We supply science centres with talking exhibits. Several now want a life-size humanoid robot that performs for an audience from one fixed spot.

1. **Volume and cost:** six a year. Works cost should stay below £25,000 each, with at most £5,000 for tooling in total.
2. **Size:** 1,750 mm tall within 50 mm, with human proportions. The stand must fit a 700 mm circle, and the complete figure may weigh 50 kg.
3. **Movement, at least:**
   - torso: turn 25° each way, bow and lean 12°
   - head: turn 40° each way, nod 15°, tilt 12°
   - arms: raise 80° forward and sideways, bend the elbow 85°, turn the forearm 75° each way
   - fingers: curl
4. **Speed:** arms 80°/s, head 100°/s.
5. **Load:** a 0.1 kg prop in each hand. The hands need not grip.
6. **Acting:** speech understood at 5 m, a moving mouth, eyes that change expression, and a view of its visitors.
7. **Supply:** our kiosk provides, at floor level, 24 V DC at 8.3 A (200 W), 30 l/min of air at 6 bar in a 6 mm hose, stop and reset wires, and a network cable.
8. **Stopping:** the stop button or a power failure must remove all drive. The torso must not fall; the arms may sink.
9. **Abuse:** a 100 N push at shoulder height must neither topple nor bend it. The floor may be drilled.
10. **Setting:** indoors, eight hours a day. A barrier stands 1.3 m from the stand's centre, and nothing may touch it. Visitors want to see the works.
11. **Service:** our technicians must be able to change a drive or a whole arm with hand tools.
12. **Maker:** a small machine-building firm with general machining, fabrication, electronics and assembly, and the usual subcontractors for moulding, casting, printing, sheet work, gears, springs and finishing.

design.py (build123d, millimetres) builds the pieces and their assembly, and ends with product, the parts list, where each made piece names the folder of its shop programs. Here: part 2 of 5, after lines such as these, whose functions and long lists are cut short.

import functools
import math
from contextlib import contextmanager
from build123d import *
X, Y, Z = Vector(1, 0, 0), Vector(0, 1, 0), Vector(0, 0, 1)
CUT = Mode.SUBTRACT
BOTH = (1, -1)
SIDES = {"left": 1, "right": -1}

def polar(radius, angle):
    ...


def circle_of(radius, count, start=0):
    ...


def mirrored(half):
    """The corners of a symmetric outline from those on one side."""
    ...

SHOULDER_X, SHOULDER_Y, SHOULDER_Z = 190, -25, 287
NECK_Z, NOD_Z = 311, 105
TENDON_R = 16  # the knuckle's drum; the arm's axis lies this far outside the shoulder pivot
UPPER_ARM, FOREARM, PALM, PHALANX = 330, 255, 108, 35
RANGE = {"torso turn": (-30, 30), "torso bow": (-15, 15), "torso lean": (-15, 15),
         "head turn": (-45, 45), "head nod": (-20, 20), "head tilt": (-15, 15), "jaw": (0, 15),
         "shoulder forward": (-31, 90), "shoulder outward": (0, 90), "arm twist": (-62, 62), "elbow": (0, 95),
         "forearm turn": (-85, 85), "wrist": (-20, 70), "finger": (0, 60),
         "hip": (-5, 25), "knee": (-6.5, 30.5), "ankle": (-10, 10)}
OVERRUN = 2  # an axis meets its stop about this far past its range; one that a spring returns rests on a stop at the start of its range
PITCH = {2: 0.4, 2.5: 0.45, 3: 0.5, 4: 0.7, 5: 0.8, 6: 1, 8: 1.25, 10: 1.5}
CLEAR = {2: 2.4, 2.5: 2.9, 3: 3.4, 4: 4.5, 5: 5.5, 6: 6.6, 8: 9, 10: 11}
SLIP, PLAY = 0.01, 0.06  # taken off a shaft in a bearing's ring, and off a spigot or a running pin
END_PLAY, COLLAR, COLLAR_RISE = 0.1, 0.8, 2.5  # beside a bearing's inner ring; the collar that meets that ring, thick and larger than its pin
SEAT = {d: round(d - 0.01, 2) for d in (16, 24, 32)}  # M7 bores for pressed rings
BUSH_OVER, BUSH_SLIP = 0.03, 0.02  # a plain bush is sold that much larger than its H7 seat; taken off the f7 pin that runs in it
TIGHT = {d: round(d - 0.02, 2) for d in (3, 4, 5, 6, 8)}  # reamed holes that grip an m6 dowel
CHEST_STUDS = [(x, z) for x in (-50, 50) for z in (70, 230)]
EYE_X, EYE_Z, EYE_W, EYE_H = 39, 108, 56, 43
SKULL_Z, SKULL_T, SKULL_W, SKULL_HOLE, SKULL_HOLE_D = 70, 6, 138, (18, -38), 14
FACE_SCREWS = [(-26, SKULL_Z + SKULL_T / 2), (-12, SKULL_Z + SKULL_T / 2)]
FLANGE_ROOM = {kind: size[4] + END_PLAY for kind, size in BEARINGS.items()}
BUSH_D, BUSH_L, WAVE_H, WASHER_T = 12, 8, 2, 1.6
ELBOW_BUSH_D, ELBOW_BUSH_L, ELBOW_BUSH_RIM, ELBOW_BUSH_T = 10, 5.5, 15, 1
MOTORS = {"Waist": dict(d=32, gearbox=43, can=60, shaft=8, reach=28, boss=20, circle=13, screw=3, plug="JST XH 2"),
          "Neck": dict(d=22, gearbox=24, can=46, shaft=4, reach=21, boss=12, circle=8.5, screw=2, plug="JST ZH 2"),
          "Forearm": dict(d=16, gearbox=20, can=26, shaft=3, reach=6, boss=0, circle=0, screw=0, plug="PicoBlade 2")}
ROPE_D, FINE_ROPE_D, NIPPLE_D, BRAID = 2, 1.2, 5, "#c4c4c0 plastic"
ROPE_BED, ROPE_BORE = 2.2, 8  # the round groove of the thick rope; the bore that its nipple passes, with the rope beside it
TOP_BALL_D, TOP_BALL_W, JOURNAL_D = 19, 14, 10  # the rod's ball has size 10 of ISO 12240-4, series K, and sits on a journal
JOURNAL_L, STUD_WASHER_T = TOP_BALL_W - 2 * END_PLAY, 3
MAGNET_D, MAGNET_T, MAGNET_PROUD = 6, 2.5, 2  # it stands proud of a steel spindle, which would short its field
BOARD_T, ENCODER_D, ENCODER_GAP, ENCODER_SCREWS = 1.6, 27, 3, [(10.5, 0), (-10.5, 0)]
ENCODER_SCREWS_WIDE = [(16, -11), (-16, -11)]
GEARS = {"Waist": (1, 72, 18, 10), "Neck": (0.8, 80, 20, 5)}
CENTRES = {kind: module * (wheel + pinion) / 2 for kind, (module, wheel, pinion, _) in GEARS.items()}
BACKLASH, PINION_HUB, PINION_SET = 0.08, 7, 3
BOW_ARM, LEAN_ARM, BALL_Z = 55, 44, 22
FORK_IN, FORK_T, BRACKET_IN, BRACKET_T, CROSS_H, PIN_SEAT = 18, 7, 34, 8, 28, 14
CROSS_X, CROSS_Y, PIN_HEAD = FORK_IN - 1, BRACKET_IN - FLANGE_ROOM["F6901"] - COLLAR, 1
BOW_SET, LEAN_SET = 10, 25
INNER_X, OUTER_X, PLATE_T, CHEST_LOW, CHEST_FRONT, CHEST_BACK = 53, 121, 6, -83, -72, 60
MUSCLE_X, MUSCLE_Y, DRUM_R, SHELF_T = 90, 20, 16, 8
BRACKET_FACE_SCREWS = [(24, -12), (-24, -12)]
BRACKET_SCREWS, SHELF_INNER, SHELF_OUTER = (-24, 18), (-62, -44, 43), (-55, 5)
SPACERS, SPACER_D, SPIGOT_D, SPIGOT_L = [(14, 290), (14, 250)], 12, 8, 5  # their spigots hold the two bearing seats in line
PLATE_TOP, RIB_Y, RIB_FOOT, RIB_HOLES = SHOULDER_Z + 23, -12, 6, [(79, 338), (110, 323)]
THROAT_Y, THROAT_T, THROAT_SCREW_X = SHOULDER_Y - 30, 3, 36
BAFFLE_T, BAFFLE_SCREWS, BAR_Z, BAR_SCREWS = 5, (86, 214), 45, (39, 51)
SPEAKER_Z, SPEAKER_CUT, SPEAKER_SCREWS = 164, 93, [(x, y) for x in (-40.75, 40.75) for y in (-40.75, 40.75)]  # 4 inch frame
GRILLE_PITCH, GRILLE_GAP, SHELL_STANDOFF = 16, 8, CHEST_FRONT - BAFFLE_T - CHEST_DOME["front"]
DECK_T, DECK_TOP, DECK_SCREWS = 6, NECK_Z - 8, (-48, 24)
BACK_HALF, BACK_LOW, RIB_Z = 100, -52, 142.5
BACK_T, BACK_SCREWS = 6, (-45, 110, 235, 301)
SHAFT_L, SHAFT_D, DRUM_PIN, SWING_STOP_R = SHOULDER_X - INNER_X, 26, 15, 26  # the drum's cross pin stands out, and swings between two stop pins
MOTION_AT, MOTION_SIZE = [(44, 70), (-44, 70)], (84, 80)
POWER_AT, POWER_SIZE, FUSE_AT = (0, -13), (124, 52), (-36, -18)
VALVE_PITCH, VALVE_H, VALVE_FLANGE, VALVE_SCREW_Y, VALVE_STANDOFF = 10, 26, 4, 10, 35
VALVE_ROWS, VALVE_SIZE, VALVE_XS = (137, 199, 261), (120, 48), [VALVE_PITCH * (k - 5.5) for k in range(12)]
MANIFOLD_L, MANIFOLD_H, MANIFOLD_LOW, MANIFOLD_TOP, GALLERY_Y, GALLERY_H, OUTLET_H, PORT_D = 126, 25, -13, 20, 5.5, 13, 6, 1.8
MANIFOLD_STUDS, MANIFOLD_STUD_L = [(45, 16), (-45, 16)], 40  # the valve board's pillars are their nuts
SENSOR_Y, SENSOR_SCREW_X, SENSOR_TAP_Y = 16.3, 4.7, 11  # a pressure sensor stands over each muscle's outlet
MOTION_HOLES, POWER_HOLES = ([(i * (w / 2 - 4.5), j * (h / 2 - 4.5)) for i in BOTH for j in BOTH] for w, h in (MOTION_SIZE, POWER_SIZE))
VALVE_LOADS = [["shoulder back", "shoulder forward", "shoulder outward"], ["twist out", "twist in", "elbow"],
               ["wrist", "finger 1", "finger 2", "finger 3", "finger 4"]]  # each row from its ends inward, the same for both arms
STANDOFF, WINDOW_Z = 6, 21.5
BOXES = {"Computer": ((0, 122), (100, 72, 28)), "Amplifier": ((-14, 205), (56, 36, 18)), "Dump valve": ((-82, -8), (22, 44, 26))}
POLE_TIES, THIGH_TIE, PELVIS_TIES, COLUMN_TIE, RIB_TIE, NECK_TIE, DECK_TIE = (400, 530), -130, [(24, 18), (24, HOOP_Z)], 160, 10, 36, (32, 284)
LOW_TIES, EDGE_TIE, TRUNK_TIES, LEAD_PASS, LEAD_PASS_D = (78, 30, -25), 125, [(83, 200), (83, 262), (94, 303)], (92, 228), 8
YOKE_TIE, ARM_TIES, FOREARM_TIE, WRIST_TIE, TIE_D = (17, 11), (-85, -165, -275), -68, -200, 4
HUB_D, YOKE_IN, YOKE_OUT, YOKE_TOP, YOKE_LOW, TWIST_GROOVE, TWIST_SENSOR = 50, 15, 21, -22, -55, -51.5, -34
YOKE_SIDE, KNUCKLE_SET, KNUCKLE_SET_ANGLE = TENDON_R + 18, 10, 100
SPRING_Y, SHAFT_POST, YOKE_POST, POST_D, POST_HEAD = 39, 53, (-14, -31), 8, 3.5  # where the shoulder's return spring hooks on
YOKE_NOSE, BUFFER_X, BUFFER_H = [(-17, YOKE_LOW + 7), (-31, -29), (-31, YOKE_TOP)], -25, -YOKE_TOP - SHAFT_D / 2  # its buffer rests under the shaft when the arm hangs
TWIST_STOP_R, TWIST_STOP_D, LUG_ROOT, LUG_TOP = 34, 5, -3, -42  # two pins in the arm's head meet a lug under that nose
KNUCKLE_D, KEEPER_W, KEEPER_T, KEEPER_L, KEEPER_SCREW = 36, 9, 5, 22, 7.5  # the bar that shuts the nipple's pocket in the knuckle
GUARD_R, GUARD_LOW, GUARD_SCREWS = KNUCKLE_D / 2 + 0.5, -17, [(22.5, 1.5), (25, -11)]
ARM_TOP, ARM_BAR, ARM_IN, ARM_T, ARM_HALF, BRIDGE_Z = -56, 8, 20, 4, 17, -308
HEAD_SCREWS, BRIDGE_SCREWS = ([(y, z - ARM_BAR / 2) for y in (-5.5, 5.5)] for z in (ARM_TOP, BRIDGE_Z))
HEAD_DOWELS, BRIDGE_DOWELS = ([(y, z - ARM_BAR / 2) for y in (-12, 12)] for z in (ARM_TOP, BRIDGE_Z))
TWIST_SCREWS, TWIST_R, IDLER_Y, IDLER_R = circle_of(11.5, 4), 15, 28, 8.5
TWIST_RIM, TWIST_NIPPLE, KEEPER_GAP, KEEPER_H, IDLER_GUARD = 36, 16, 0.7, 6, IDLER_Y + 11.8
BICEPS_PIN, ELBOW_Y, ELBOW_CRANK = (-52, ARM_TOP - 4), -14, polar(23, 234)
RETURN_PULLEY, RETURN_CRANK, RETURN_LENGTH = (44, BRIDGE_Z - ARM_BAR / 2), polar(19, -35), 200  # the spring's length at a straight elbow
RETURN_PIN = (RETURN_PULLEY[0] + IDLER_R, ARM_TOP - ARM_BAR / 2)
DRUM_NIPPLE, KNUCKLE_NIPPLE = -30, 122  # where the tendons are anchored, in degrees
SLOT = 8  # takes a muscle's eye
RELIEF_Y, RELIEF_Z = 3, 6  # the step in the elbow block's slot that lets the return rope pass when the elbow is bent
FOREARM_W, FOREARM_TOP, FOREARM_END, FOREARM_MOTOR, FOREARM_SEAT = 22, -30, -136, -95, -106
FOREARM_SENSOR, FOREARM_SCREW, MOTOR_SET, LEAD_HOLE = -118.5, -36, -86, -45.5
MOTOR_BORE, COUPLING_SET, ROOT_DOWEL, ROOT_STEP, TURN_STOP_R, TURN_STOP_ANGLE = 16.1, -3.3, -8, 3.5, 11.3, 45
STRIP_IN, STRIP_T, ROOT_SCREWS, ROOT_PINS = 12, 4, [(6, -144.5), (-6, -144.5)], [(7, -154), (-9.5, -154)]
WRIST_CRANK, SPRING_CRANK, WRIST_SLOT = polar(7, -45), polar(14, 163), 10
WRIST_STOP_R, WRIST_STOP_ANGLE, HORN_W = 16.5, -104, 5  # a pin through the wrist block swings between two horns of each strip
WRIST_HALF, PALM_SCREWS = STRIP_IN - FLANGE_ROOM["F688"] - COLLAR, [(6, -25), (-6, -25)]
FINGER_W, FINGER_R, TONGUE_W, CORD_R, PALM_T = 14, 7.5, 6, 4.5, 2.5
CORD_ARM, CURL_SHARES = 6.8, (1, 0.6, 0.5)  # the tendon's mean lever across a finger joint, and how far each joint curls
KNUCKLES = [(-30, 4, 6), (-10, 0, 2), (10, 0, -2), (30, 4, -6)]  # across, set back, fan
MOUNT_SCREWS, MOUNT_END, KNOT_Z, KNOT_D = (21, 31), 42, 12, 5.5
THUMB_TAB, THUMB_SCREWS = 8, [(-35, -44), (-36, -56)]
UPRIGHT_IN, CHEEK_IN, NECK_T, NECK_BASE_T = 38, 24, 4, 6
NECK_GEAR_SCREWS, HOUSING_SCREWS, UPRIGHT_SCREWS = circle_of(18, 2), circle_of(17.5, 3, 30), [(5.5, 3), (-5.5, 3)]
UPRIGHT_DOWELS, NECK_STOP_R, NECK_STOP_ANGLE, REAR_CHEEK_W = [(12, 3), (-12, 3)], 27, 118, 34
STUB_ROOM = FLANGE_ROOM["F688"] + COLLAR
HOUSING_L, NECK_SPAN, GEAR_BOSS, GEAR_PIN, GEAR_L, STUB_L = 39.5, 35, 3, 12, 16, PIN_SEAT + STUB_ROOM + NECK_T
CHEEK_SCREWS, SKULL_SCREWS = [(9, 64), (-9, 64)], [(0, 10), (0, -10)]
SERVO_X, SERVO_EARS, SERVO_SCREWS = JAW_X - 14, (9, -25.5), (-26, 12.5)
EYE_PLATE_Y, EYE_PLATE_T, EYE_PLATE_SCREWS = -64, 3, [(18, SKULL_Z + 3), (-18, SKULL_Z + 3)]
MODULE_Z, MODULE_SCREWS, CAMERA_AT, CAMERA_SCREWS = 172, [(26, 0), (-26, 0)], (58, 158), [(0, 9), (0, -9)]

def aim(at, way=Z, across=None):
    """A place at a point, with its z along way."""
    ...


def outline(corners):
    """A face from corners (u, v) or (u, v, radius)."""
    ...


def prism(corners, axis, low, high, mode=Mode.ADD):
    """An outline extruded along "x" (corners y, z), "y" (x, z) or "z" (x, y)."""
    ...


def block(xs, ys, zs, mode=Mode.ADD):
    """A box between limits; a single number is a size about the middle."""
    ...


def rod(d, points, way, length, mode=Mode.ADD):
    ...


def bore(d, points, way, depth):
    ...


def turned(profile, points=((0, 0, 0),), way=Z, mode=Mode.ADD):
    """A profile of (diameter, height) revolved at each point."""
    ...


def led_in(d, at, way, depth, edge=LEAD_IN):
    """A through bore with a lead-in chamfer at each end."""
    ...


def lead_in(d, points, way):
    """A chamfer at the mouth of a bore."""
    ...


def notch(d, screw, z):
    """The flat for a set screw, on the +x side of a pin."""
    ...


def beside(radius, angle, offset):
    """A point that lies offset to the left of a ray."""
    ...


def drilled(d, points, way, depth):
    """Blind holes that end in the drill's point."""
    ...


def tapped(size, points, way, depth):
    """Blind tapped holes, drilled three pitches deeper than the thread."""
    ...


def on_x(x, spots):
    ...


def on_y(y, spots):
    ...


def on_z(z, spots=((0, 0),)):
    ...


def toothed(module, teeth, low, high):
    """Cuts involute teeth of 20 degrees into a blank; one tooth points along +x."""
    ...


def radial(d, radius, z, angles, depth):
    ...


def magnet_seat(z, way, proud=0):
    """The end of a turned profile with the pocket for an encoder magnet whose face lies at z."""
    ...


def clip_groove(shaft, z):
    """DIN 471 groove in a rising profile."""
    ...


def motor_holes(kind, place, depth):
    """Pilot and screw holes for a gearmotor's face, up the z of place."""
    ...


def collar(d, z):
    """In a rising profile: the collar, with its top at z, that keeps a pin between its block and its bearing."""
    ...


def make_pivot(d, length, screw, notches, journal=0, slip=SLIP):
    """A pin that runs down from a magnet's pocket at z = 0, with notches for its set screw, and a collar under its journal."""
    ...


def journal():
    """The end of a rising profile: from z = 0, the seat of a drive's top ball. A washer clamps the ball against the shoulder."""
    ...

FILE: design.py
def make_nose_pin():
    out = BOW_ARM - TOP_BALL_W / 2
    length = out - CROSS_Y + PIN_SEAT
    with BuildPart() as pin:
        turned([(0, -length), (11, -length), (12 - SLIP, 0.5 - length), *collar(12, CROSS_Y + COLLAR - out), (12 - SLIP, -0.2), (11.6, 0), *journal()])
        tapped(4, on_z(JOURNAL_L), -Z, 7.5)
        notch(12, 5, LEAN_SET - out)
    return pin.part


def make_lean_stud():
    """Its spigot takes the lean drive's force into the inner plate, and its flange the moment"""
    seat, spigot = LEAN_ARM + TOP_BALL_W / 2 - INNER_X, JOURNAL_D - 2 * SLIP
    low = seat - SPIGOT_L
    with BuildPart() as stud:
        turned([(0, low), (spigot - 1, low), (spigot, low + 0.5), (spigot, seat), (16, seat), (16, 0), *journal()])
        tapped(4, on_z(JOURNAL_L), -Z, 7.5)
        tapped(6, on_z(low), Z, 10)
    return stud.part


def make_encoder_mount():
    with BuildPart() as mount:
        rod(ENCODER_D + 1, on_z(0), Z, ENCODER_GAP)
        bore(14, on_z(0), Z, ENCODER_GAP)
        bore(CLEAR[2], on_z(0, ENCODER_SCREWS), Z, ENCODER_GAP)
    return mount.part


def make_encoder_bridge():
    """Carries an encoder over a bearing that is wider than its screws."""
    with BuildPart() as bridge:
        prism(mirrored([(12, -14, 10), (21, 15, 3)]), "z", 0, ENCODER_GAP)
        bore(16, on_z(0), Z, ENCODER_GAP)
        bore(2, on_z(0, ENCODER_SCREWS), Z, ENCODER_GAP)
        bore(CLEAR[2], on_z(0, [(x, -y) for x, y in ENCODER_SCREWS_WIDE]), Z, ENCODER_GAP)
    return bridge.part


# ---------------------------------------------------------------- chest

def make_lean_bracket():
    with BuildPart() as bracket:
        prism(mirrored([(28, -19, 8), (38, -36, 4), (INNER_X, -36), (INNER_X, 26)]), "y", 0, BRACKET_T)
        led_in(SEAT[24], (0, 0, 0), Y, BRACKET_T)  # bearing F6901
        bore(2, on_y(0, ENCODER_SCREWS_WIDE), Y, BRACKET_T)
        bore(4, on_y(0, BRACKET_FACE_SCREWS), Y, BRACKET_T)
        for s in BOTH:
            tapped(4, [(s * INNER_X, BRACKET_T / 2, z) for z in BRACKET_SCREWS], -s * X, 11.5)
    return bracket.part


def stop_angles(axis):
    return RANGE[axis][0] - OVERRUN, RANGE[axis][1] + OVERRUN


def swing_stops():
    """Where the two 6 mm pins stand (y, z) that stop the shoulder, back and forward."""
    return [tuple(Vector(beside(SWING_STOP_R, -90 - angle, 6 * s)) + Vector(SHOULDER_Y, SHOULDER_Z))[:2] for angle, s in zip(stop_angles("shoulder forward"), BOTH)]


def make_inner_plate():
    with BuildPart() as plate:
        prism([(CHEST_FRONT, CHEST_LOW - 3, 2), (-34, CHEST_LOW - 3, 2), (-12, -13, 9), (12, -13, 9), (34, CHEST_LOW - 3, 2), (CHEST_BACK, CHEST_LOW - 3, 6),
               (CHEST_BACK, PLATE_TOP, 3), (-52, PLATE_TOP, 6), (CHEST_FRONT, 262, 10)], "x", 0, PLATE_T)
        for low, high in ((50, RIB_Z - 7.5), (RIB_Z + 7.5, 232)):
            prism([(-48, low, 12), (36, low, 12), (36, high, 12), (-48, high, 12)], "x", 0, PLATE_T, CUT)
        led_in(SEAT[32], (0, SHOULDER_Y, SHOULDER_Z), X, PLATE_T)  # bearing F6804
        led_in(JOURNAL_D, (0, 0, 0), X, PLATE_T)
        bore(TIGHT[6], on_x(0, swing_stops()), X, PLATE_T)
        bore(TIE_D, [(0, RIB_TIE + 6 * s, RIB_Z) for s in BOTH], X, PLATE_T)
        bore(2, [(0, SHOULDER_Y + y, SHOULDER_Z + z) for y, z in ENCODER_SCREWS_WIDE], X, PLATE_T)
        bore(CLEAR[4], [(0, s * (BRACKET_IN + BRACKET_T / 2), z) for s in BOTH for z in BRACKET_SCREWS], X, PLATE_T)
        bore(SPIGOT_D, on_x(0, SPACERS), X, PLATE_T)
        bore(CLEAR[4], [(0, y, CHEST_LOW + SHELF_T / 2) for y in SHELF_INNER], X, PLATE_T)
        tapped(3, [(PLATE_T / 2, RIB_Y, PLATE_TOP)], -Z, 7)
        bore(CLEAR[3], on_x(0, [(y, DECK_TOP - DECK_T / 2) for y in DECK_SCREWS] + [(CHEST_FRONT + 6, z) for z in BAR_SCREWS]), X, PLATE_T)
        tapped(3, [(PLATE_T / 2, CHEST_FRONT, z) for z in BAFFLE_SCREWS], Y, 8)
        tapped(3, [(PLATE_T / 2, CHEST_BACK, z) for z in BACK_SCREWS], -Y, 8)
    return plate.part


def make_outer_plate():
    with BuildPart() as plate:
        prism([(-66, CHEST_LOW - 3, 3), (20, CHEST_LOW - 3, 3), (20, -62, 10), (-6, -30, 30), (-6, 214, 20), (23, 240, 10), (23, 300, 8),
               (-4, PLATE_TOP, 20), (-48, PLATE_TOP, 20), (-48, 240, 40), (-42, 214, 40), (-42, -40, 20), (-66, -62, 10)], "x", 0, PLATE_T)
        led_in(SEAT[32], (0, SHOULDER_Y, SHOULDER_Z), X, PLATE_T)  # bearing F6804
        bore(SPIGOT_D, on_x(0, SPACERS), X, PLATE_T)
        bore(CLEAR[4], [(0, y, CHEST_LOW + SHELF_T / 2) for y in SHELF_OUTER], X, PLATE_T)
        tapped(3, [(PLATE_T / 2, RIB_Y, PLATE_TOP)], -Z, 7)
    return plate.part


def make_muscle_shelf():
    half = OUTER_X - MUSCLE_X
    with BuildPart() as shelf:
        prism([(-half, CHEST_FRONT), (half, -66), (half, 20), (-12, 52, 6), (-half, 52), (-half, 35), (-12, 34, 6), (-12, -34, 6), (-half, -35)],
              "z", -SHELF_T / 2, SHELF_T / 2)  # the notch clears the lean drive's rod with both drives at the ends of their strokes
        bore(10.5, [(0, SHOULDER_Y + s * MUSCLE_Y, -SHELF_T / 2) for s in BOTH], Z, SHELF_T)
        tapped(4, [(-half, y, 0) for y in SHELF_INNER], X, 11.5)
        tapped(4, [(half, y, 0) for y in SHELF_OUTER], -X, 11.5)
    return shelf.part


def make_chest_spacer():
    length, spigot = OUTER_X - INNER_X - PLATE_T, SPIGOT_D - 2 * SLIP
    low, high = -SPIGOT_L, length + SPIGOT_L
    with BuildPart() as spacer:
        turned([(0, low), (spigot - 1, low), (spigot, low + 0.5), (spigot, 0), (SPACER_D, 0), (SPACER_D, length), (spigot, length), (spigot, high - 0.5),
                (spigot - 1, high), (0, high)])
        tapped(4, on_z(low), Z, 11.5)
        tapped(4, on_z(high), -Z, 11.5)
    return spacer.part


def make_drum_guard():
    """Hangs on the spacers, and keeps the slack tendon and its nipple in the drum"""
    (y, high), (_, low), front, mouth = *SPACERS, SHOULDER_Y - 25, SHOULDER_Z - 3
    with BuildPart() as guard:
        prism([(front, mouth, 2), (front, SHOULDER_Z + 25, 24), (-10, SHOULDER_Z + 25, 24), (y + 10, high + 9, 6), (y + 10, low - 10, 9), (y - 10, low - 10, 9),
               (y - 10, mouth, 4)], "x", -PLATE_T / 2, PLATE_T / 2)
        bore(2 * DRUM_R + 5, [(-PLATE_T / 2, SHOULDER_Y, SHOULDER_Z)], X, PLATE_T)
        bore(SPACER_D + 0.1, on_x(-PLATE_T / 2, SPACERS), X, PLATE_T)
        bore(3, [(0, y + 10, high)], -Y, 10)
    return guard.part


def make_shoulder_rib():
    inner, outer, foot = INNER_X + PLATE_T, OUTER_X + PLATE_T, PLATE_TOP + RIB_FOOT
    with BuildPart() as rib:
        prism([(INNER_X - 1, PLATE_TOP), (inner + 12, PLATE_TOP), (MUSCLE_X, PLATE_TOP + 6, 30), (OUTER_X - 12, PLATE_TOP), (outer + 1, PLATE_TOP), (outer + 1, foot),
               (OUTER_X - 1, foot), (OUTER_X - 1, 327, 8), (inner + 1, 356, 10), (inner + 1, foot), (INNER_X - 1, foot)], "y", -PLATE_T / 2, PLATE_T / 2)
        bore(7, on_y(-PLATE_T / 2, RIB_HOLES), Y, PLATE_T)
        bore(CLEAR[3], [(x + PLATE_T / 2, 0, PLATE_TOP) for x in (INNER_X, OUTER_X)], Z, RIB_FOOT)
    return rib.part


def make_throat_plate():
    with BuildPart() as plate:
        prism(mirrored([(INNER_X - 1, 246, 3), (INNER_X - 1, DECK_TOP + 1, 3)]), "y", -THROAT_T, 0)
        bore(7, [(0, 0, 258)], -Y, THROAT_T)
        bore(CLEAR[3], [(s * THROAT_SCREW_X, 0, DECK_TOP - DECK_T / 2) for s in BOTH], -Y, THROAT_T)
    return plate.part


def make_chest_bar():
    with BuildPart() as bar:
        block(2 * INNER_X, PLATE_T, 22)
        bore(7, [(0, -PLATE_T / 2, 0)], Y, PLATE_T)
        for s in BOTH:
            tapped(3, [(s * INNER_X, 0, z - BAR_Z) for z in BAR_SCREWS], -s * X, 8)
    return bar.part


def make_baffle():
    with BuildPart() as baffle:
        prism(mirrored([(60, 57, 3), (60, 240, 3)]), "y", -BAFFLE_T, 0)
        bore(SPEAKER_CUT, [(0, 0, SPEAKER_Z)], -Y, BAFFLE_T)
        bore(7, [(0, 0, 80)], -Y, BAFFLE_T)
        bore(4, on_y(0, [(x, SPEAKER_Z + z) for x, z in SPEAKER_SCREWS] + CHEST_STUDS), -Y, BAFFLE_T)
        bore(CLEAR[3], [(s * (INNER_X + PLATE_T / 2), 0, z) for s in BOTH for z in BAFFLE_SCREWS], -Y, BAFFLE_T)
    return baffle.part


def make_grille():
    cells = [(GRILLE_PITCH * i * math.sqrt(3) / 2, GRILLE_PITCH * (j + i % 2 / 2)) for i in range(-3, 4) for j in range(-4, 4)]
    with BuildPart() as grille:
        with BuildSketch():
            RectangleRounded(106, 104, 14)
            with Locations(*(cell for cell in cells if math.hypot(*cell) < 43)):
                RegularPolygon(6.8, 6, major_radius=False, mode=CUT)
        extrude(amount=2)
        bore(CLEAR[4], on_z(0, SPEAKER_SCREWS), Z, 2)
    return grille.part


def make_neck_deck():
    front, rear, swing = THROAT_Y - SHOULDER_Y, CHEST_BACK - SHOULDER_Y - 1, RANGE["head turn"][1]
    with BuildPart() as deck:
        prism(mirrored([(INNER_X, front, 2), (INNER_X, -16), (46, -16, 2), (46, 16, 2), (INNER_X, 16), (INNER_X, rear)]), "z", -DECK_T, 0)
        prism([(DECK_TIE[0] + x, *rest) for x, *rest in mirrored([(8, rear - 26, 7), (8, rear + 1)])], "z", -DECK_T, 0, CUT)  # for the neck's loom
        with BuildSketch():  # the ends of this slot stop the head's turn
            with BuildLine():
                track = CenterArc((0, 0), NECK_STOP_R, NECK_STOP_ANGLE - swing, 2 * swing)
            SlotArc(track, 6)
        extrude(amount=-DECK_T, mode=CUT)
        led_in(22, (0, 0, 0), -Z, DECK_T)
        tapped(3, [(s * THROAT_SCREW_X, front, -DECK_T / 2) for s in BOTH], Y, 6)
        bore(3, on_z(0, HOUSING_SCREWS), -Z, DECK_T)
        motor_holes("Neck", Pos(0, CENTRES["Neck"], -DECK_T), DECK_T)
        for s in BOTH:
            tapped(3, [(s * INNER_X, y - SHOULDER_Y, -DECK_T / 2) for y in DECK_SCREWS], -s * X, 7)
    return deck.part


def box_screws(name):
    (x, z), (_, high, _) = BOXES[name]
    return [(x, z + s * (high / 2 + 5)) for s in BOTH]


def make_back_plate():
    boards = [(x + u, z + v) for (x, z), holes in ((MOTION_AT[0], MOTION_HOLES), (MOTION_AT[1], MOTION_HOLES), (POWER_AT, POWER_HOLES)) for u, v in holes]
    manifolds = [(x, row + z) for row in VALVE_ROWS for x, z in MANIFOLD_STUDS]
    ties = [(x + 6 * s, z) for x, z in (*((x, BACK_LOW + 6) for x in LOW_TIES), DECK_TIE) for s in BOTH]
    ties += mirrored([(BACK_HALF - 6, EDGE_TIE), *((x + 7 * s, z) for x, z in TRUNK_TIES[:2] for s in BOTH), (TRUNK_TIES[2][0] - 6, TRUNK_TIES[2][1])])
    with BuildPart() as plate:
        prism(mirrored([(BACK_HALF, BACK_LOW, 8), (BACK_HALF, DECK_TOP + 6, 8)]), "y", 0, BACK_T)
        prism(mirrored([(44, WINDOW_Z - 7, 5), (44, WINDOW_Z + 7, 5)]), "y", 0, BACK_T, CUT)
        bore(3, on_y(0, boards + manifolds + [spot for name in BOXES for spot in box_screws(name)]), Y, BACK_T)
        bore(CLEAR[3], [(s * (INNER_X + PLATE_T / 2), 0, z) for s in BOTH for z in BACK_SCREWS], Y, BACK_T)
        bore(TIE_D, on_y(0, ties), Y, BACK_T)
        bore(LEAD_PASS_D, [(s * LEAD_PASS[0], 0, LEAD_PASS[1]) for s in BOTH], Y, BACK_T)
    return plate.part


def stations(loads):
    """For both arms: side, load, and where its valves stand. A finger has one; a muscle has one that fills it and one that vents it."""
    for side, s in SIDES.items():
        xs = iter(VALVE_XS[::s])
        for load in loads:
            fill = next(xs)
            yield side, load, fill, fill if "finger" in load else next(xs)


def make_manifold(loads):
    """The seat of a fill valve has no drilling to the exhaust gallery, and that of a vent valve none to the supply"""
    with BuildPart() as manifold:
        block(MANIFOLD_L, (MANIFOLD_LOW, MANIFOLD_TOP), (0, MANIFOLD_H))
        for y in (-GALLERY_Y, GALLERY_Y):  # supply and exhaust, with M6 ports
            bore(6 - PITCH[6], [(-MANIFOLD_L / 2, y, GALLERY_H)], X, MANIFOLD_L)
            for s in BOTH:
                bore(6, [(s * MANIFOLD_L / 2, y, GALLERY_H)], -s * X, 6)
        for _, load, fill, vent in stations(loads):
            bore(PORT_D, [(fill, -GALLERY_Y, MANIFOLD_H), (vent, GALLERY_Y, MANIFOLD_H)], -Z, MANIFOLD_H - GALLERY_H)
            tapped(5, [(fill, MANIFOLD_TOP, OUTLET_H)], -Y, 5.5)
            drilled(3.2, [(fill, MANIFOLD_TOP, OUTLET_H)], -Y, MANIFOLD_TOP + 1.5)
            for x in {fill, vent}:
                way = Vector(fill - x, 0, OUTLET_H - MANIFOLD_H)
                bore(PORT_D, [Vector(x, 0, MANIFOLD_H) - way.normalized()], way, way.length + 1)
            if "finger" not in load:
                way = Vector(0, SENSOR_TAP_Y - SENSOR_Y, OUTLET_H - MANIFOLD_H)
                bore(PORT_D, [Vector(fill, SENSOR_Y, MANIFOLD_H) - way.normalized()], way, way.length + 1)
                tapped(2, [(fill + s * SENSOR_SCREW_X, SENSOR_Y, MANIFOLD_H) for s in BOTH], -Z, 4.7)
        tapped(2, [(x, s * VALVE_SCREW_Y, MANIFOLD_H) for x in VALVE_XS for s in BOTH], -Z, 4.7)
        bore(CLEAR[3], on_z(0, MANIFOLD_STUDS), Z, MANIFOLD_H)
    return manifold.part


def make_arm_manifold():
    return make_manifold(VALVE_LOADS[0])


def make_hand_manifold():
    return make_manifold(VALVE_LOADS[2])


def make_board(size, holes):
    with BuildPart() as board:
        block(*size, (0, BOARD_T))
        bore(3.2, on_z(0, holes), Z, BOARD_T)
    return board.part


def make_waist_board():
    return make_board(MOTION_SIZE, MOTION_HOLES)


def make_neck_board():
    return make_board(MOTION_SIZE, MOTION_HOLES)


def make_power_board():
    with BuildPart() as board:
        add(make_board(POWER_SIZE, POWER_HOLES))
        bore(2.7, on_z(0, [FUSE_AT]), Z, BOARD_T)  # under the fuse holder
    return board.part


def make_valve_board():
    return make_board(VALVE_SIZE, MANIFOLD_STUDS)


def make_encoder_board():
    with BuildPart() as board:
        rod(ENCODER_D, on_z(0), Z, BOARD_T)
        bore(2.2, on_z(0, ENCODER_SCREWS), Z, BOARD_T)
    return board.part


# ---------------------------------------------------------------- shoulder and upper arm

def tendon_groove(radius, z, rim, rope):
    """A groove for a fine tendon in a rising profile."""
    return [(rim, z - 1.25), (2 * radius - rope, z - 1.25), (2 * radius - rope, z + 1.25), (rim, z + 1.25)]


def rope_bed(radius, z, rim):
    """Cuts a groove with a round bottom, which bears the thick rope on a third of its girth."""
    middle = 2 * radius - ROPE_D + ROPE_BED
    with BuildSketch(Plane.XZ) as groove:
        with Locations((middle / 2 + rim / 4, z)):
            SlotCenterToCenter(rim / 2, ROPE_BED)
    revolve(groove.sketch, Axis.Z, mode=CUT)


def make_shoulder_shaft():
    step, neck, end = OUTER_X + PLATE_T + 1 - INNER_X, SHAFT_L - 18.5, SHAFT_L + 9
    with BuildPart() as shaft:
        turned([(0, end), (15, end), (16 - SLIP, end - 0.5), (16 - SLIP, neck), (SHAFT_D - 2, neck), (SHAFT_D, neck - 1), (SHAFT_D, step), (20 - SLIP, step),
                (20 - SLIP, 1.5), (19, 1), (12, 1), (12, 0), *magnet_seat(0, 1)])  # the nose runs clear of the encoder's bridge
        bore(8, [(8, 0, SHAFT_L)], -X, 16)
        bore(6, [(0, 10, DRUM_PIN)], -Y, 20)
        bore(POST_D, [(SHAFT_D / 2, 0, SHAFT_L - SHAFT_POST)], -X, SHAFT_D)
    return shaft.part


def make_shoulder_drum():
    low, middle, high, rim = PLATE_T + FLANGE_ROOM["F6804"], MUSCLE_X - INNER_X, OUTER_X - INNER_X - FLANGE_ROOM["F6804"], 2 * DRUM_R + 4
    with BuildPart() as drum:
        turned([(20, low), (23.5, low), (23.5, low + 1), (30, low + 1), (30, middle - 6), (rim, middle - 6), (rim, middle + 6),
                (30, middle + 6), (30, high - 1), (23.5, high - 1), (23.5, high), (20.6, high), (20, high - 0.3)])
        rope_bed(DRUM_R, middle, rim)
        bore(TIGHT[6], [(0, 15, DRUM_PIN)], -Y, 30)
        for s in BOTH:  # pockets for the tendon's nipple, one for each side of the robot
            angle = s * (90 - DRUM_NIPPLE)
            drilled(NIPPLE_D, [(*polar(rim / 2, angle), middle)], (*polar(-1, angle), 0), 5.5)
    return drum.part


def make_shoulder_knuckle():
    half, radius, angle = YOKE_OUT - BUSH_L - END_PLAY, KNUCKLE_D / 2, 180 - KNUCKLE_NIPPLE
    with BuildPart() as knuckle:
        turned([(8, -half), (KNUCKLE_D - 2, -half), (KNUCKLE_D, 1 - half), (KNUCKLE_D, half - 1), (KNUCKLE_D - 2, half), (8, half)])
        rope_bed(TENDON_R, 0, KNUCKLE_D)
        bore(16, [(radius, 0, 0)], -X, 28)
        radial(3, radius, KNUCKLE_SET, [KNUCKLE_SET_ANGLE], radius)
        drilled(NIPPLE_D, [(*polar(radius, angle), 0)], (*polar(-1, angle), 0), 5.5)
        tapped(3, [(*polar(radius, angle), s * KEEPER_SCREW) for s in BOTH], (*polar(-1, angle), 0), 8)
    return knuckle.part


def make_nipple_keeper():
    """Lies across the knuckle's groove and shuts the nipple in. Its side is the stop that the tendon guard meets"""
    radius = KNUCKLE_D / 2
    with BuildPart() as keeper:
        block((radius - 1, radius + KEEPER_T), KEEPER_W, KEEPER_L)
        bore(KNUCKLE_D, on_z(-KEEPER_L / 2), Z, KEEPER_L)
        bore(CLEAR[3], [(radius + KEEPER_T, 0, s * KEEPER_SCREW) for s in BOTH], -X, 2 * KEEPER_T)
    return keeper.part


def make_tendon_guard():
    """Stands between the yoke's cheeks, and keeps a slack tendon in the knuckle's groove where it runs off"""
    meets, half = KNUCKLE_NIPPLE - stop_angles("shoulder outward")[1], YOKE_IN - END_PLAY / 2
    with BuildPart() as guard:
        prism([(GUARD_R, GUARD_LOW, 1), (YOKE_SIDE - 3, GUARD_LOW, 2), (YOKE_SIDE - 3, -11, 6), beside(HUB_D / 2 - 1, meets, -KEEPER_W / 2),
               beside(GUARD_R - 3, meets, -KEEPER_W / 2), (GUARD_R, 0)], "y", -half, half)
        bore(2 * GUARD_R, [(0, -half, 0)], Y, 2 * half)
        for s in BOTH:
            tapped(3, on_y(s * half, GUARD_SCREWS), -s * Y, 7)
    return guard.part


def make_shoulder_yoke():
    outer, under = YOKE_SIDE, YOKE_LOW + 7
    lug = polar(TWIST_STOP_R, stop_angles("arm twist")[1])[0] - TWIST_STOP_D / 2
    with BuildPart() as yoke:
        with BuildSketch(Plane.XZ.offset(-YOKE_OUT)):
            Circle(HUB_D / 2)
            add(outline([*reversed(YOKE_NOSE), (outer, under), (outer, -16, 20), polar(HUB_D / 2, 22), polar(HUB_D / 2, 168)]))
        extrude(amount=2 * YOKE_OUT)
        block(90, 2 * YOKE_IN, (YOKE_TOP, 40), CUT)
        for s in BOTH:
            prism([(LUG_ROOT, s * lug, 6.5), (LUG_ROOT, s * HUB_D), (-HUB_D, s * HUB_D), (-HUB_D, s * lug)], "z", under, LUG_TOP, CUT)
        tapped(4, [(BUFFER_X, 0, YOKE_TOP)], -Z, 7.5)
        bore(CLEAR[3], on_y(-YOKE_OUT, GUARD_SCREWS), Y, 2 * YOKE_OUT)
        bore(TIE_D, on_y(-YOKE_OUT, [YOKE_TIE]), Y, 2 * YOKE_OUT)
        turned([(0, YOKE_LOW), (TWIST_RIM, YOKE_LOW), *tendon_groove(TWIST_R, TWIST_GROOVE, TWIST_RIM, FINE_ROPE_D), (TWIST_RIM, under), (0, under)], [(TENDON_R, 0, 0)])
        with BuildSketch(Plane.XY.offset(YOKE_LOW)):  # slots for the twist tendon's nipple, one for each side of the robot
            with Locations(*((TENDON_R, s * (TWIST_NIPPLE + 2)) for s in BOTH)):
                SlotCenterToCenter(4, NIPPLE_D, rotation=90)
        extrude(amount=under - YOKE_LOW, mode=CUT)
        bore(22, [(TENDON_R, 0, YOKE_LOW)], Z, YOKE_TOP - YOKE_LOW)
        for z, way in ((YOKE_LOW, Z), (YOKE_TOP, -Z)):  # bearings 7901 and 6901
            bore(SEAT[24], [(TENDON_R, 0, z)], way, 6)
            lead_in(SEAT[24], [(TENDON_R, 0, z)], way)
        led_in(BUSH_D, (0, -YOKE_OUT, 0), Y, 2 * YOKE_OUT)  # sintered bushes 8 x 12, ISO 2795, pressed in from outside
        bore(POST_D, on_y(-YOKE_OUT, [YOKE_POST]), Y, 2 * YOKE_OUT)
        bore(2, [(0, -YOKE_OUT, z) for z, _ in ENCODER_SCREWS], Y, 2 * YOKE_OUT)
        bore(11, [(outer, 0, TWIST_SENSOR)], -X, 15)
        tapped(2, [(outer, y, TWIST_SENSOR) for y, _ in ENCODER_SCREWS], -X, 4.5)
    return yoke.part


def make_twist_shaft():
    under, top = ARM_TOP - ARM_BAR, YOKE_TOP + 2.5
    with BuildPart() as shaft:
        turned([(ROPE_BORE, under - 3), (29, under - 3), (29, under), (14.8, under), (14.8, YOKE_LOW), (12 - SLIP, YOKE_LOW), *clip_groove(12, YOKE_TOP),
                (12 - SLIP, top - 0.5), (11, top), (ROPE_BORE, top)])
        bore(CLEAR[3], on_z(under - 3, TWIST_SCREWS), Z, 3)
    return shaft.part


def side_holes(screws, dowels):
    """Holes in both ends of a bar for the arm's side plates."""
    for s in BOTH:
        tapped(4, on_x(s * ARM_IN, screws), -s * X, 9.2)
        drilled(TIGHT[4], on_x(s * ARM_IN, dowels), -s * X, 9)

def make_arm_head():
    nose, tail, middle, flank = BICEPS_PIN[0], RETURN_PIN[0], ARM_TOP - ARM_BAR / 2, TENDON_R - 3
    with BuildPart() as head:
        prism(mirrored([(SLOT / 2, nose + 10, 3.5), (SLOT / 2, nose - 7), (10, nose - 7, 2), (10, -30, 6), (ARM_IN, -ARM_HALF), (ARM_IN, ARM_HALF - 1.5),
                        (flank, ARM_HALF - 1.5, 3.5), (flank, tail + 5, 2), (SLOT / 2, tail + 5), (SLOT / 2, tail - 8, 3.5)]), "z", ARM_TOP - ARM_BAR, ARM_TOP + KEEPER_H)
        for ys in ((-4, 2 * tail), (-26, 2 * nose)):  # what is left stands round the yoke's drum, and keeps tendon and nipple in it
            block(4 * ARM_IN, ys, (ARM_TOP, 0), CUT)
        bore(TWIST_RIM + 2 * KEEPER_GAP, on_z(ARM_TOP), Z, KEEPER_H)
        led_in(14.85, (0, 0, ARM_TOP), -Z, ARM_BAR)
        bore(3, on_z(ARM_TOP, TWIST_SCREWS), -Z, ARM_BAR)
        bore(TIGHT[TWIST_STOP_D], on_z(ARM_TOP, circle_of(TWIST_STOP_R, 2, 90)), -Z, ARM_BAR)
        bore(TIGHT[5], on_x(-10, [BICEPS_PIN]), X, 20)
        bore(TIGHT[3], on_x(-flank, [RETURN_PIN]), X, 2 * flank)
        bore(TIGHT[4], [(-flank, IDLER_GUARD, middle)], X, 2 * flank)
        bore(4 - PITCH[4], [(-ARM_IN, IDLER_Y, middle)], X, 2 * ARM_IN)
        for s in BOTH:
            bore(4, [(s * flank, IDLER_Y, middle)], -s * X, 11.5)
        side_holes(HEAD_SCREWS, HEAD_DOWELS)
    return head.part


def make_arm_plate():
    elbow = -UPPER_ARM
    with BuildPart() as plate:
        prism([(-ARM_HALF, ARM_TOP + 2, 2), (-ARM_HALF, elbow + 34, 30), (ELBOW_Y - 15, elbow + 10, 15), (ELBOW_Y - 15, elbow - 15, 15),
               (ELBOW_Y + 12, elbow - 15, 15), (ARM_HALF, elbow + 10, 12), (ARM_HALF, ARM_TOP + 2, 2)], "x", 0, ARM_T)
        led_in(ELBOW_BUSH_D, (0, ELBOW_Y, elbow), X, ARM_T)  # flanged bush 8 x 10, ISO 3547
        bore(2, [(0, ELBOW_Y + y, elbow) for y, _ in ENCODER_SCREWS], X, ARM_T)
        bore(CLEAR[4], on_x(0, HEAD_SCREWS + BRIDGE_SCREWS), X, ARM_T)
        bore(4, on_x(0, HEAD_DOWELS + BRIDGE_DOWELS), X, ARM_T)
        bore(TIE_D, [(0, ARM_HALF - 5, z) for z in ARM_TIES], X, ARM_T)
    return plate.part


def make_arm_bridge():
    back, end, half = IDLER_Y + IDLER_R, RETURN_PULLEY[0] + 6, TENDON_R + 9
    with BuildPart() as bridge:
        prism(mirrored([(ARM_IN, 1 - ARM_HALF), (ARM_IN, 22, 6), (half, 28, 6), (half, end, 3), (3.1, end), (3.1, end - 19, 3)]), "z", BRIDGE_Z - ARM_BAR, BRIDGE_Z)
        bore(8, on_z(BRIDGE_Z, [(0, 0), (TENDON_R, back), (-TENDON_R, back)]), -Z, ARM_BAR)  # the muscles' M8 studs
        bore(TIGHT[4], on_x(-half, [RETURN_PULLEY]), X, 2 * half)
        side_holes(BRIDGE_SCREWS, BRIDGE_DOWELS)
    return bridge.part


def make_shoulder_pin():
    return make_pivot(8, 2 * YOKE_OUT, 3, [s * KNUCKLE_SET - YOKE_OUT for s in BOTH], slip=BUSH_SLIP)


def make_elbow_pin():
    return make_pivot(8, 2 * (ARM_IN + ARM_T), 4, [-ARM_IN - ARM_T], slip=BUSH_SLIP)


# ---------------------------------------------------------------- forearm and hand

def make_elbow_block():
    half, boss, (y, z), (u, v) = FOREARM_W / 2, ARM_IN - ELBOW_BUSH_T - END_PLAY, ELBOW_CRANK, RETURN_CRANK
    heel = BRIDGE_Z - ARM_BAR + UPPER_ARM  # rests under the arm's bridge when the elbow is straight, as the front flank does when it is bent
    with BuildPart() as elbow:
        prism([(half, FOREARM_TOP), (u + 8, v, 6), (18, heel, 2), (9, heel, 5), (0, half, 12), (-6.3, half, 6), (y - 8, z - 1, 6), (y - 3, FOREARM_TOP, 4)], "x", -half, half)
        rod(12, [(COLLAR - boss, 0, 0)], X, 2 * (boss - COLLAR))
        rod(8 + COLLAR_RISE, [(-boss, 0, 0)], X, 2 * boss)
        block(SLOT, (-40, -half + 1), (FOREARM_TOP, 20), CUT)
        prism(mirrored([(SLOT / 2, z - 9, 3.5), (SLOT / 2, z + 9, 3.5)]), "y", -40, y + 6.5, CUT)  # for the muscle's eye
        prism(mirrored([(SLOT / 2, v - 9, 3.5), (SLOT / 2, 20)]), "y", 5.5, 40, CUT)  # for the return spring's rope
        prism(mirrored([(SLOT / 2, RELIEF_Z, 3.5), (SLOT / 2, 20)]), "y", RELIEF_Y, 40, CUT)
        rod(MOTOR_BORE - PLAY, on_z(FOREARM_TOP), -Z, 12)
        led_in(8, (-boss, 0, 0), X, 2 * boss)
        bore(TIGHT[5], on_x(-half, [ELBOW_CRANK, RETURN_CRANK]), X, FOREARM_W)
        bore(4, [(0, -half, 0)], Y, half)
        bore(4, [(-half, 0, FOREARM_SCREW)], X, FOREARM_W)
    return elbow.part


def make_forearm():
    half = FOREARM_W / 2
    with BuildPart() as forearm:
        block(FOREARM_W, FOREARM_W, (FOREARM_END, FOREARM_TOP))
        fillet(forearm.edges().filter_by(Axis.Z), 2)
        bore(14, on_z(FOREARM_END), Z, FOREARM_TOP - FOREARM_END)
        bore(MOTOR_BORE, on_z(FOREARM_TOP), -Z, FOREARM_TOP - FOREARM_SEAT - 5)  # takes the gearmotor, and lets the upper bearing through
        bore(SEAT[16], on_z(FOREARM_END) + on_z(FOREARM_SEAT), Z, 5)  # bearings 688
        lead_in(MOTOR_BORE, on_z(FOREARM_TOP), -Z)
        lead_in(SEAT[16], on_z(FOREARM_END), Z)
        drilled(TIGHT[3], on_z(FOREARM_END, circle_of(TURN_STOP_R, 2, TURN_STOP_ANGLE)), Z, 8)  # stop pin, one place for each side of the robot
        bore(CLEAR[3], [(0, -half, FOREARM_MOTOR + COUPLING_SET)], Y, FOREARM_W)  # a key frees the motor, on the left from behind, on the right from in front
        bore(CLEAR[4], [(-half, 0, FOREARM_SCREW)], X, FOREARM_W)
        bore(3, [(-half, 0, MOTOR_SET)], X, FOREARM_W)
        bore(6, [(0, half, LEAD_HOLE)], -Y, half)
        bore(11, [(0, half, FOREARM_SENSOR)], -Y, half)
        bore(2, [(0, half, FOREARM_SENSOR + z) for z, _ in ENCODER_SCREWS], -Y, half)
    return forearm.part


def make_forearm_spindle():
    head, end = FOREARM_SEAT + 5 - FOREARM_MOTOR, FOREARM_END - 12 - FOREARM_MOTOR
    with BuildPart() as spindle:
        turned([(0, end), (7, end), (8 - SLIP, end + 0.5), (8 - SLIP, head), (10.5, head), (10.5, -0.5), (0, -0.5)])
        drilled(3, on_z(-0.5), -Z, 7.5)
        radial(3, 5.25, COUPLING_SET, [0], 5.25)
        bore(3, [(0, 4, FOREARM_END + ROOT_DOWEL - FOREARM_MOTOR)], -Y, 8)
    return spindle.part


def make_wrist_root():
    swing, back = RANGE["forearm turn"][1] + OVERRUN, ROOT_PINS[1][0] - 4
    ends = [[beside(r, TURN_STOP_ANGLE - 90 + s * swing, 1.5 * s) for r in (5, 30)][::s] for s in BOTH]
    with BuildPart() as root:
        block(2 * STRIP_IN, (back, 10.5), (-22, -0.5))
        prism([*ends[0], polar(60, TURN_STOP_ANGLE - 90), *ends[1]], "z", -ROOT_STEP, 0, CUT)  # the stop pin runs in this step
        rod(8 + COLLAR_RISE, on_z(0), -Z, ROOT_STEP)
        fillet([edge for edge in root.edges().filter_by(Axis.Z) if abs(edge.length - ROOT_STEP + 0.5) < 0.01 and edge.center().length < 6], 3)
        block(WRIST_SLOT, 30, (-30, -13), CUT)
        bore(8, on_z(0), -Z, 13)
        bore(TIGHT[3], [(-STRIP_IN, y, z - FOREARM_END) for y, z in ROOT_PINS], X, 2 * STRIP_IN)
        bore(TIGHT[3], [(0, back, ROOT_DOWEL)], Y, 30)
        for s in BOTH:
            tapped(2.5, [(s * STRIP_IN, y, z - FOREARM_END) for y, z in ROOT_SCREWS], -s * X, 6)
    return root.part


def make_wrist_strip():
    top = FOREARM + FOREARM_END - ROOT_STEP
    with BuildPart() as strip:
        prism(mirrored([(7, 0), (10.5, top - 21), (10.5, top, 2)]), "x", 0, STRIP_T)
        rod(ENCODER_D + 1, [(0, 0, 0)], X, STRIP_T)
        for angle, s in ((RANGE["wrist"][0], -1), (stop_angles("wrist")[1], 1)):
            corners = ((5, 1.5, 0), (WRIST_STOP_R + 1.2, 1.5, 0.5), (WRIST_STOP_R, 1.5 + HORN_W, 2), (5, 12, 0))
            prism([(*beside(along, WRIST_STOP_ANGLE + angle, s * off), radius) for along, off, radius in corners], "x", 0, STRIP_T)
        led_in(SEAT[16], (0, 0, 0), X, STRIP_T)  # bearing F688
        bore(2, on_x(0, ENCODER_SCREWS), X, STRIP_T)
        bore(CLEAR[2.5], [(0, y, FOREARM + z) for y, z in ROOT_SCREWS], X, STRIP_T)
    return strip.part


def make_wrist_stub():
    """Pressed into one cheek of the wrist block, so that the muscle's rod can pass the axis."""
    face, end, seat = WRIST_HALF - STRIP_IN - STRIP_T, WRIST_SLOT / 2 - STRIP_IN - STRIP_T, 8.03
    with BuildPart() as stub:
        turned([(0, end), (7.4, end), (seat, end + 0.3), (seat, face), *collar(8, face + COLLAR)[1:], (8 - SLIP, -0.3), (7.4, 0), *magnet_seat(0, -1)])
    return stub.part


def make_wrist_block():
    with BuildPart() as wrist:
        prism([(-FINGER_R, -32), (-1, -32), (-1, -15, 6), (9.5, -8, 4), (7, 7, 6), (-18, 9, 4), (-18, 0, 5), (-FINGER_R, -11, 6)], "x", -WRIST_HALF, WRIST_HALF)
        block(WRIST_SLOT, 50, (-13, 20), CUT)
        led_in(8, (-WRIST_HALF, 0, 0), X, 2 * WRIST_HALF)
        bore(TIGHT[3], on_x(-WRIST_HALF, [WRIST_CRANK, SPRING_CRANK, polar(WRIST_STOP_R, WRIST_STOP_ANGLE)]), X, 2 * WRIST_HALF)
        bore(4, on_y(-FINGER_R, PALM_SCREWS), Y, 7)
    return wrist.part


def knuckle_places():
    return [Pos(x, 0, back - PALM) * Rot(0, fan, 0) for x, back, fan in KNUCKLES]


def make_palm():
    with BuildPart() as palm:
        prism(mirrored([(39, 10 - PALM, 5), (42, -38, 12), (14, -17, 5)]), "y", -PALM_T / 2, PALM_T / 2)
        screws = [(place * Pos(0, -PALM_T / 2, z)).position for place in knuckle_places() for z in MOUNT_SCREWS]
        bore(CLEAR[2.5], screws, Y, PALM_T)
        bore(CLEAR[3], [(s * x, -PALM_T / 2, z) for x, z in THUMB_SCREWS for s in BOTH], Y, PALM_T)
        bore(CLEAR[4], on_y(-PALM_T / 2, PALM_SCREWS), Y, PALM_T)
        bore(8, [(place * Pos(0, -PALM_T / 2, z)).position for place in knuckle_places() for z in (48, 62)], Y, PALM_T)
    return palm.part


def make_thumb():
    with BuildPart() as thumb:
        turned([(0, 0), (22, 0, 9), (32, 20, 20), (19, 42, 12), (28, 60, 20), (17, 80, 12), (19, 108, 8), (0, 108)], [(-56, 0, -28)], (-0.1, 0, -1))
        block(200, 20, 400, Mode.INTERSECT)
        prism([(-55, -61), (-31, -61, 3), (-30, -38, 3), (-55, -38)], "y", -THUMB_TAB / 2, THUMB_TAB / 2)
        bore(2.3, on_y(-THUMB_TAB / 2, THUMB_SCREWS), Y, THUMB_TAB)
    return thumb.part


def fork_end(z, joint, front=FINGER_R):
    """The side outline of a finger's fork about a pin at z. Its square corner stops the next segment at straight, and its flank at full curl."""
    radius, curl = FINGER_R + 0.48, math.radians(CURL_SHARES[joint] * RANGE["finger"][1])
    knee = radius * math.tan(curl / 2)
    return [(-FINGER_R, z - radius), (knee, z - radius, radius), (front, z - radius + (front - knee) * math.tan(curl))]


def finger_fork(z):
    block(TONGUE_W, 30, (z - 10, z + 7), CUT)
    bore(TIGHT[3], [(-FINGER_W / 2, 0, z)], X, FINGER_W)  # ISO 2338 dowel


def finger_tongue():
    prism(mirrored([(4, -FINGER_R - 1), (4, 4, 3.9)]), "x", 0.1 - TONGUE_W / 2, TONGUE_W / 2 - 0.1)
    bore(3.05, [(-FINGER_W / 2, 0, 0)], X, FINGER_W)


def make_finger_mount():
    with BuildPart() as mount:
        prism([*fork_end(0, 0, front=9), (FINGER_R, 15), (-2.5, 15, 3), (-2.5, MOUNT_END - 5, 3), (10, MOUNT_END - 5), (10, MOUNT_END), (-FINGER_R, MOUNT_END)],
              "x", -FINGER_W / 2, FINGER_W / 2)
        finger_fork(0)
        bore(6, [(0, CORD_R, MOUNT_END)], -Z, 5)  # the cylinder's M6 nose
        bore(2, [(0, CORD_R, 7)], Z, 8)
        bore(2, [(0, -CORD_R, 7)], Z, KNOT_Z - 7)
        drilled(KNOT_D, [(0, -FINGER_R, KNOT_Z)], Y, 5.5)  # the elastic's knot lies in here, under the palm
        bore(2.5, [(0, -FINGER_R, z) for z in MOUNT_SCREWS], Y, 5)
    return mount.part


def make_finger_segment(joint):
    root = -FINGER_R - 0.5
    with BuildPart() as segment:
        prism([*fork_end(-PHALANX, joint), (FINGER_R, root, 1), (-FINGER_R, root)], "x", -FINGER_W / 2, FINGER_W / 2)
        finger_tongue()
        finger_fork(-PHALANX)
        bore(2, [(0, s * (CORD_R + 0.7), -PHALANX) for s in BOTH], Z, PHALANX + root)
    return segment.part


def make_finger_root():
    return make_finger_segment(1)


def make_finger_middle():
    return make_finger_segment(2)


def make_fingertip():
    root = -FINGER_R - 0.5
    with BuildPart() as tip:
        prism([(-FINGER_R, root), (-FINGER_R, -20, 20), (-3, -35, 4), (5, -35, 4), (FINGER_R, -22, 20), (FINGER_R, root, 1)], "x", -FINGER_W / 2, FINGER_W / 2)
        finger_tongue()
        bore(2, [(0, -FINGER_R, -13)], Y, 2 * FINGER_R)  # tendon and elastic are knotted here
    return tip.part


# ---------------------------------------------------------------- neck and skull

def make_neck_gear():
    module, teeth, _, width = GEARS["Neck"]
    tip, top = module * (teeth + 2), GEAR_BOSS + width
    with BuildPart() as gear:
        turned([(8, 0.3), (8.6, 0), (10.5, 0), (10.5, GEAR_BOSS, 0.6), (tip, GEAR_BOSS), (tip, top), (18 - PLAY, top, 0.6), (18 - PLAY, GEAR_L - 0.5),
                (17, GEAR_L), (8, GEAR_L)])
        bore(4, on_z(GEAR_BOSS, NECK_GEAR_SCREWS), Z, width)
        bore(11, on_z(GEAR_BOSS, circle_of(21, 6, 30)), Z, width)
        bore(TIGHT[4], [(*polar(NECK_STOP_R, s * NECK_STOP_ANGLE), GEAR_BOSS) for s in BOTH], Z, width)
        bore(3, [(9, 0, GEAR_PIN)], -X, 18)
        toothed(module, teeth, GEAR_BOSS, top)
    return gear.part


def make_neck_pinion():
    (module, _, teeth, width), shaft = GEARS["Neck"], MOTORS["Neck"]["shaft"]
    tip, hub, top = module * (teeth + 2), math.floor(module * (teeth - 3)), width + PINION_HUB
    with BuildPart() as pinion:
        turned([(shaft, 0.3), (shaft + 0.6, 0), (tip, 0), (tip, width), (hub, width), (hub, top - 0.5), (hub - 1, top), (shaft, top)])
        radial(PINION_SET, hub / 2, width + PINION_HUB / 2, [0], hub / 2)
        toothed(module, teeth, 0, width)
    return pinion.part


def make_neck_housing():
    with BuildPart() as housing:  # seats for bearings 688
        turned([(16.6, 0), (21, 0), (22 - PLAY, -0.5), (22 - PLAY, -DECK_T), (43, -DECK_T), (43, -DECK_T - 4), (28, -DECK_T - 4), (28, -HOUSING_L),
                (16.6, -HOUSING_L), (SEAT[16], 0.3 - HOUSING_L), (SEAT[16], 5 - NECK_SPAN), (13, 5 - NECK_SPAN), (13, -5), (SEAT[16], -5), (SEAT[16], -0.3)])
        bore(CLEAR[3], on_z(-DECK_T, HOUSING_SCREWS), -Z, 4)
        tapped(2, on_z(-HOUSING_L, ENCODER_SCREWS), Z, 4.5)
    return housing.part


def make_neck_spindle():
    with BuildPart() as spindle:
        turned([(0, GEAR_L), (7, GEAR_L), (8 - SLIP, GEAR_L - 0.5), (8 - SLIP, -NECK_SPAN), (10.5, -NECK_SPAN), (10.5, MAGNET_PROUD - HOUSING_L),
                *magnet_seat(-HOUSING_L, 1, MAGNET_PROUD)])
        bore(3, [(4, 0, GEAR_PIN)], -X, 8)
    return spindle.part


def make_neck_base():
    with BuildPart() as base:
        block(2 * UPRIGHT_IN, 32, (0, NECK_BASE_T))
        led_in(18, (0, 0, 0), Z, NECK_BASE_T, 0.7)
        bore(CLEAR[4], on_z(0, NECK_GEAR_SCREWS), Z, NECK_BASE_T)
        for s in BOTH:
            tapped(3, on_x(s * UPRIGHT_IN, UPRIGHT_SCREWS), -s * X, 7)
            drilled(TIGHT[3], on_x(s * UPRIGHT_IN, UPRIGHT_DOWELS), -s * X, 7)
    return base.part


def make_neck_upright():
    with BuildPart() as upright:
        prism(mirrored([(16, -2, 2), (15, NOD_Z + 15, 14.5)]), "x", 0, NECK_T)
        led_in(SEAT[16], (0, 0, NOD_Z), X, NECK_T)  # bearing F688
        bore(2, [(0, y, NOD_Z) for y, _ in ENCODER_SCREWS], X, NECK_T)
        bore(CLEAR[3], on_x(0, UPRIGHT_SCREWS), X, NECK_T)
        bore(3, on_x(0, UPRIGHT_DOWELS), X, NECK_T)
        bore(TIE_D, [(0, 0, NECK_TIE + 6 * s) for s in BOTH], X, NECK_T)
        motor_holes("Neck", aim((0, 0, NOD_Z - CENTRES["Neck"]), X), NECK_T)
    return upright.part


def make_neck_cross():
    wide, deep = UPRIGHT_IN - STUB_ROOM, CHEEK_IN - STUB_ROOM
    with BuildPart() as cross:
        prism(mirrored([(7, -deep), (7, -7, 6), (wide, -7), (wide, 7), (7, 7, 6), (7, deep)]), "z", -8, 8)
        for s in BOTH:
            drilled(8, [(s * wide, 0, 0)], -s * X, PIN_SEAT + 1.5)
            drilled(8, [(0, s * deep, 0)], -s * Y, PIN_SEAT + 1.5)
        bore(TIGHT[3], on_z(8, [(PIN_SEAT / 2 - wide, 0), (0, deep - PIN_SEAT / 2)]), -Z, 16)
        bore(4, on_z(8, [(wide - PIN_SEAT / 2, 0), (0, PIN_SEAT / 2 - deep)]), -Z, 8)
    return cross.part


def make_gear_stub():
    with BuildPart() as stub:
        turned([(0, -STUB_L), (7, -STUB_L), (8 - SLIP, 0.5 - STUB_L), *collar(8, PIN_SEAT + COLLAR - STUB_L), (8 - SLIP, GEAR_L - 0.5), (7, GEAR_L), (0, GEAR_L)])
        bore(3, [(4, 0, GEAR_PIN), (4, 0, PIN_SEAT / 2 - STUB_L)], -X, 8)
    return stub.part


def make_magnet_stub():
    return make_pivot(8, STUB_L, 4, [PIN_SEAT / 2 - STUB_L], STUB_L - PIN_SEAT - COLLAR)


def make_cheek(front):
    half = 15 if front else REAR_CHEEK_W / 2  # the rear one's edges meet the stop pins in the gear
    with BuildPart() as cheek:
        prism(mirrored([(half, -15, 14.5), (half, SKULL_Z - 0.5)]), "y", 0, NECK_T)
        led_in(SEAT[16], (0, 0, 0), Y, NECK_T)  # bearing F688
        bore(CLEAR[3], on_y(0, CHEEK_SCREWS), Y, NECK_T)
        if front:
            bore(2, on_y(0, ENCODER_SCREWS), Y, NECK_T)
            bore(MOTORS["Neck"]["d"] + 1, [(0, 0, CENTRES["Neck"])], Y, NECK_T)
        else:
            motor_holes("Neck", aim((0, 0, CENTRES["Neck"]), Y), NECK_T)
    return cheek.part


def make_front_cheek():
    return make_cheek(True)


def make_rear_cheek():
    return make_cheek(False)


def make_skull_block():
    with BuildPart() as spacer:
        block(30, 2 * CHEEK_IN, (-12, 0))
        bore(4, on_z(0, SKULL_SCREWS), -Z, 12)
        for s in BOTH:
            tapped(3, [(x, s * CHEEK_IN, z - SKULL_Z) for x, z in CHEEK_SCREWS], -s * Y, 7)
    return spacer.part


def make_skull_deck():
    with BuildPart() as deck:
        prism(mirrored([(28, EYE_PLATE_Y), (44, -32, 8), (SKULL_W / 2, -32), (SKULL_W / 2, -6), (46, -2, 8), (44, 18, 8), (18, 40, 8)]), "z", 0, SKULL_T)
        bore(SKULL_HOLE_D, on_z(0, [SKULL_HOLE]), Z, SKULL_T)  # for the eye module's cable
        bore(CLEAR[4], on_z(0, SKULL_SCREWS), Z, SKULL_T)
        bore(CLEAR[3], [(SERVO_X - 3, y, 0) for y in SERVO_SCREWS], Z, SKULL_T)
        tapped(3, [(x, EYE_PLATE_Y, z - SKULL_Z) for x, z in EYE_PLATE_SCREWS], Y, 8)
        for s in BOTH:
            tapped(3, [(s * SKULL_W / 2, y, z - SKULL_Z) for y, z in FACE_SCREWS], -s * X, 8)
    return deck.part


def make_eye_plate():
    low, high, wing = EYE_Z - EYE_H / 2 + 1, EYE_Z + EYE_H / 2 - 1, EYE_X + EYE_W / 2 - 1
    with BuildPart() as plate:
        prism([(26, SKULL_Z - 2, 2), (26, low, 2), (wing, low, 2), (wing, high, 2), (32, high, 2), (32, 144, 2), (70, 144, 3), (70, 172, 3), (32, 172, 2),
               (32, 196, 20), (-32, 196, 20), (-32, high, 2), (-wing, high, 2), (-wing, low, 2), (-26, low, 2), (-26, SKULL_Z - 2, 2)], "y", -EYE_PLATE_T, 0)
        bore(20, [(s * EYE_X, 0, EYE_Z) for s in BOTH], -Y, EYE_PLATE_T)
        prism(mirrored([(20, MODULE_Z - 22, 3), (20, MODULE_Z + 14, 3)]), "y", -EYE_PLATE_T, 0, CUT)
        holes = EYE_PLATE_SCREWS + [(x, MODULE_Z + z) for x, z in MODULE_SCREWS] + [(CAMERA_AT[0] + x, CAMERA_AT[1] + z) for x, z in CAMERA_SCREWS]
        bore(CLEAR[3], on_y(0, holes), -Y, EYE_PLATE_T)
    return plate.part
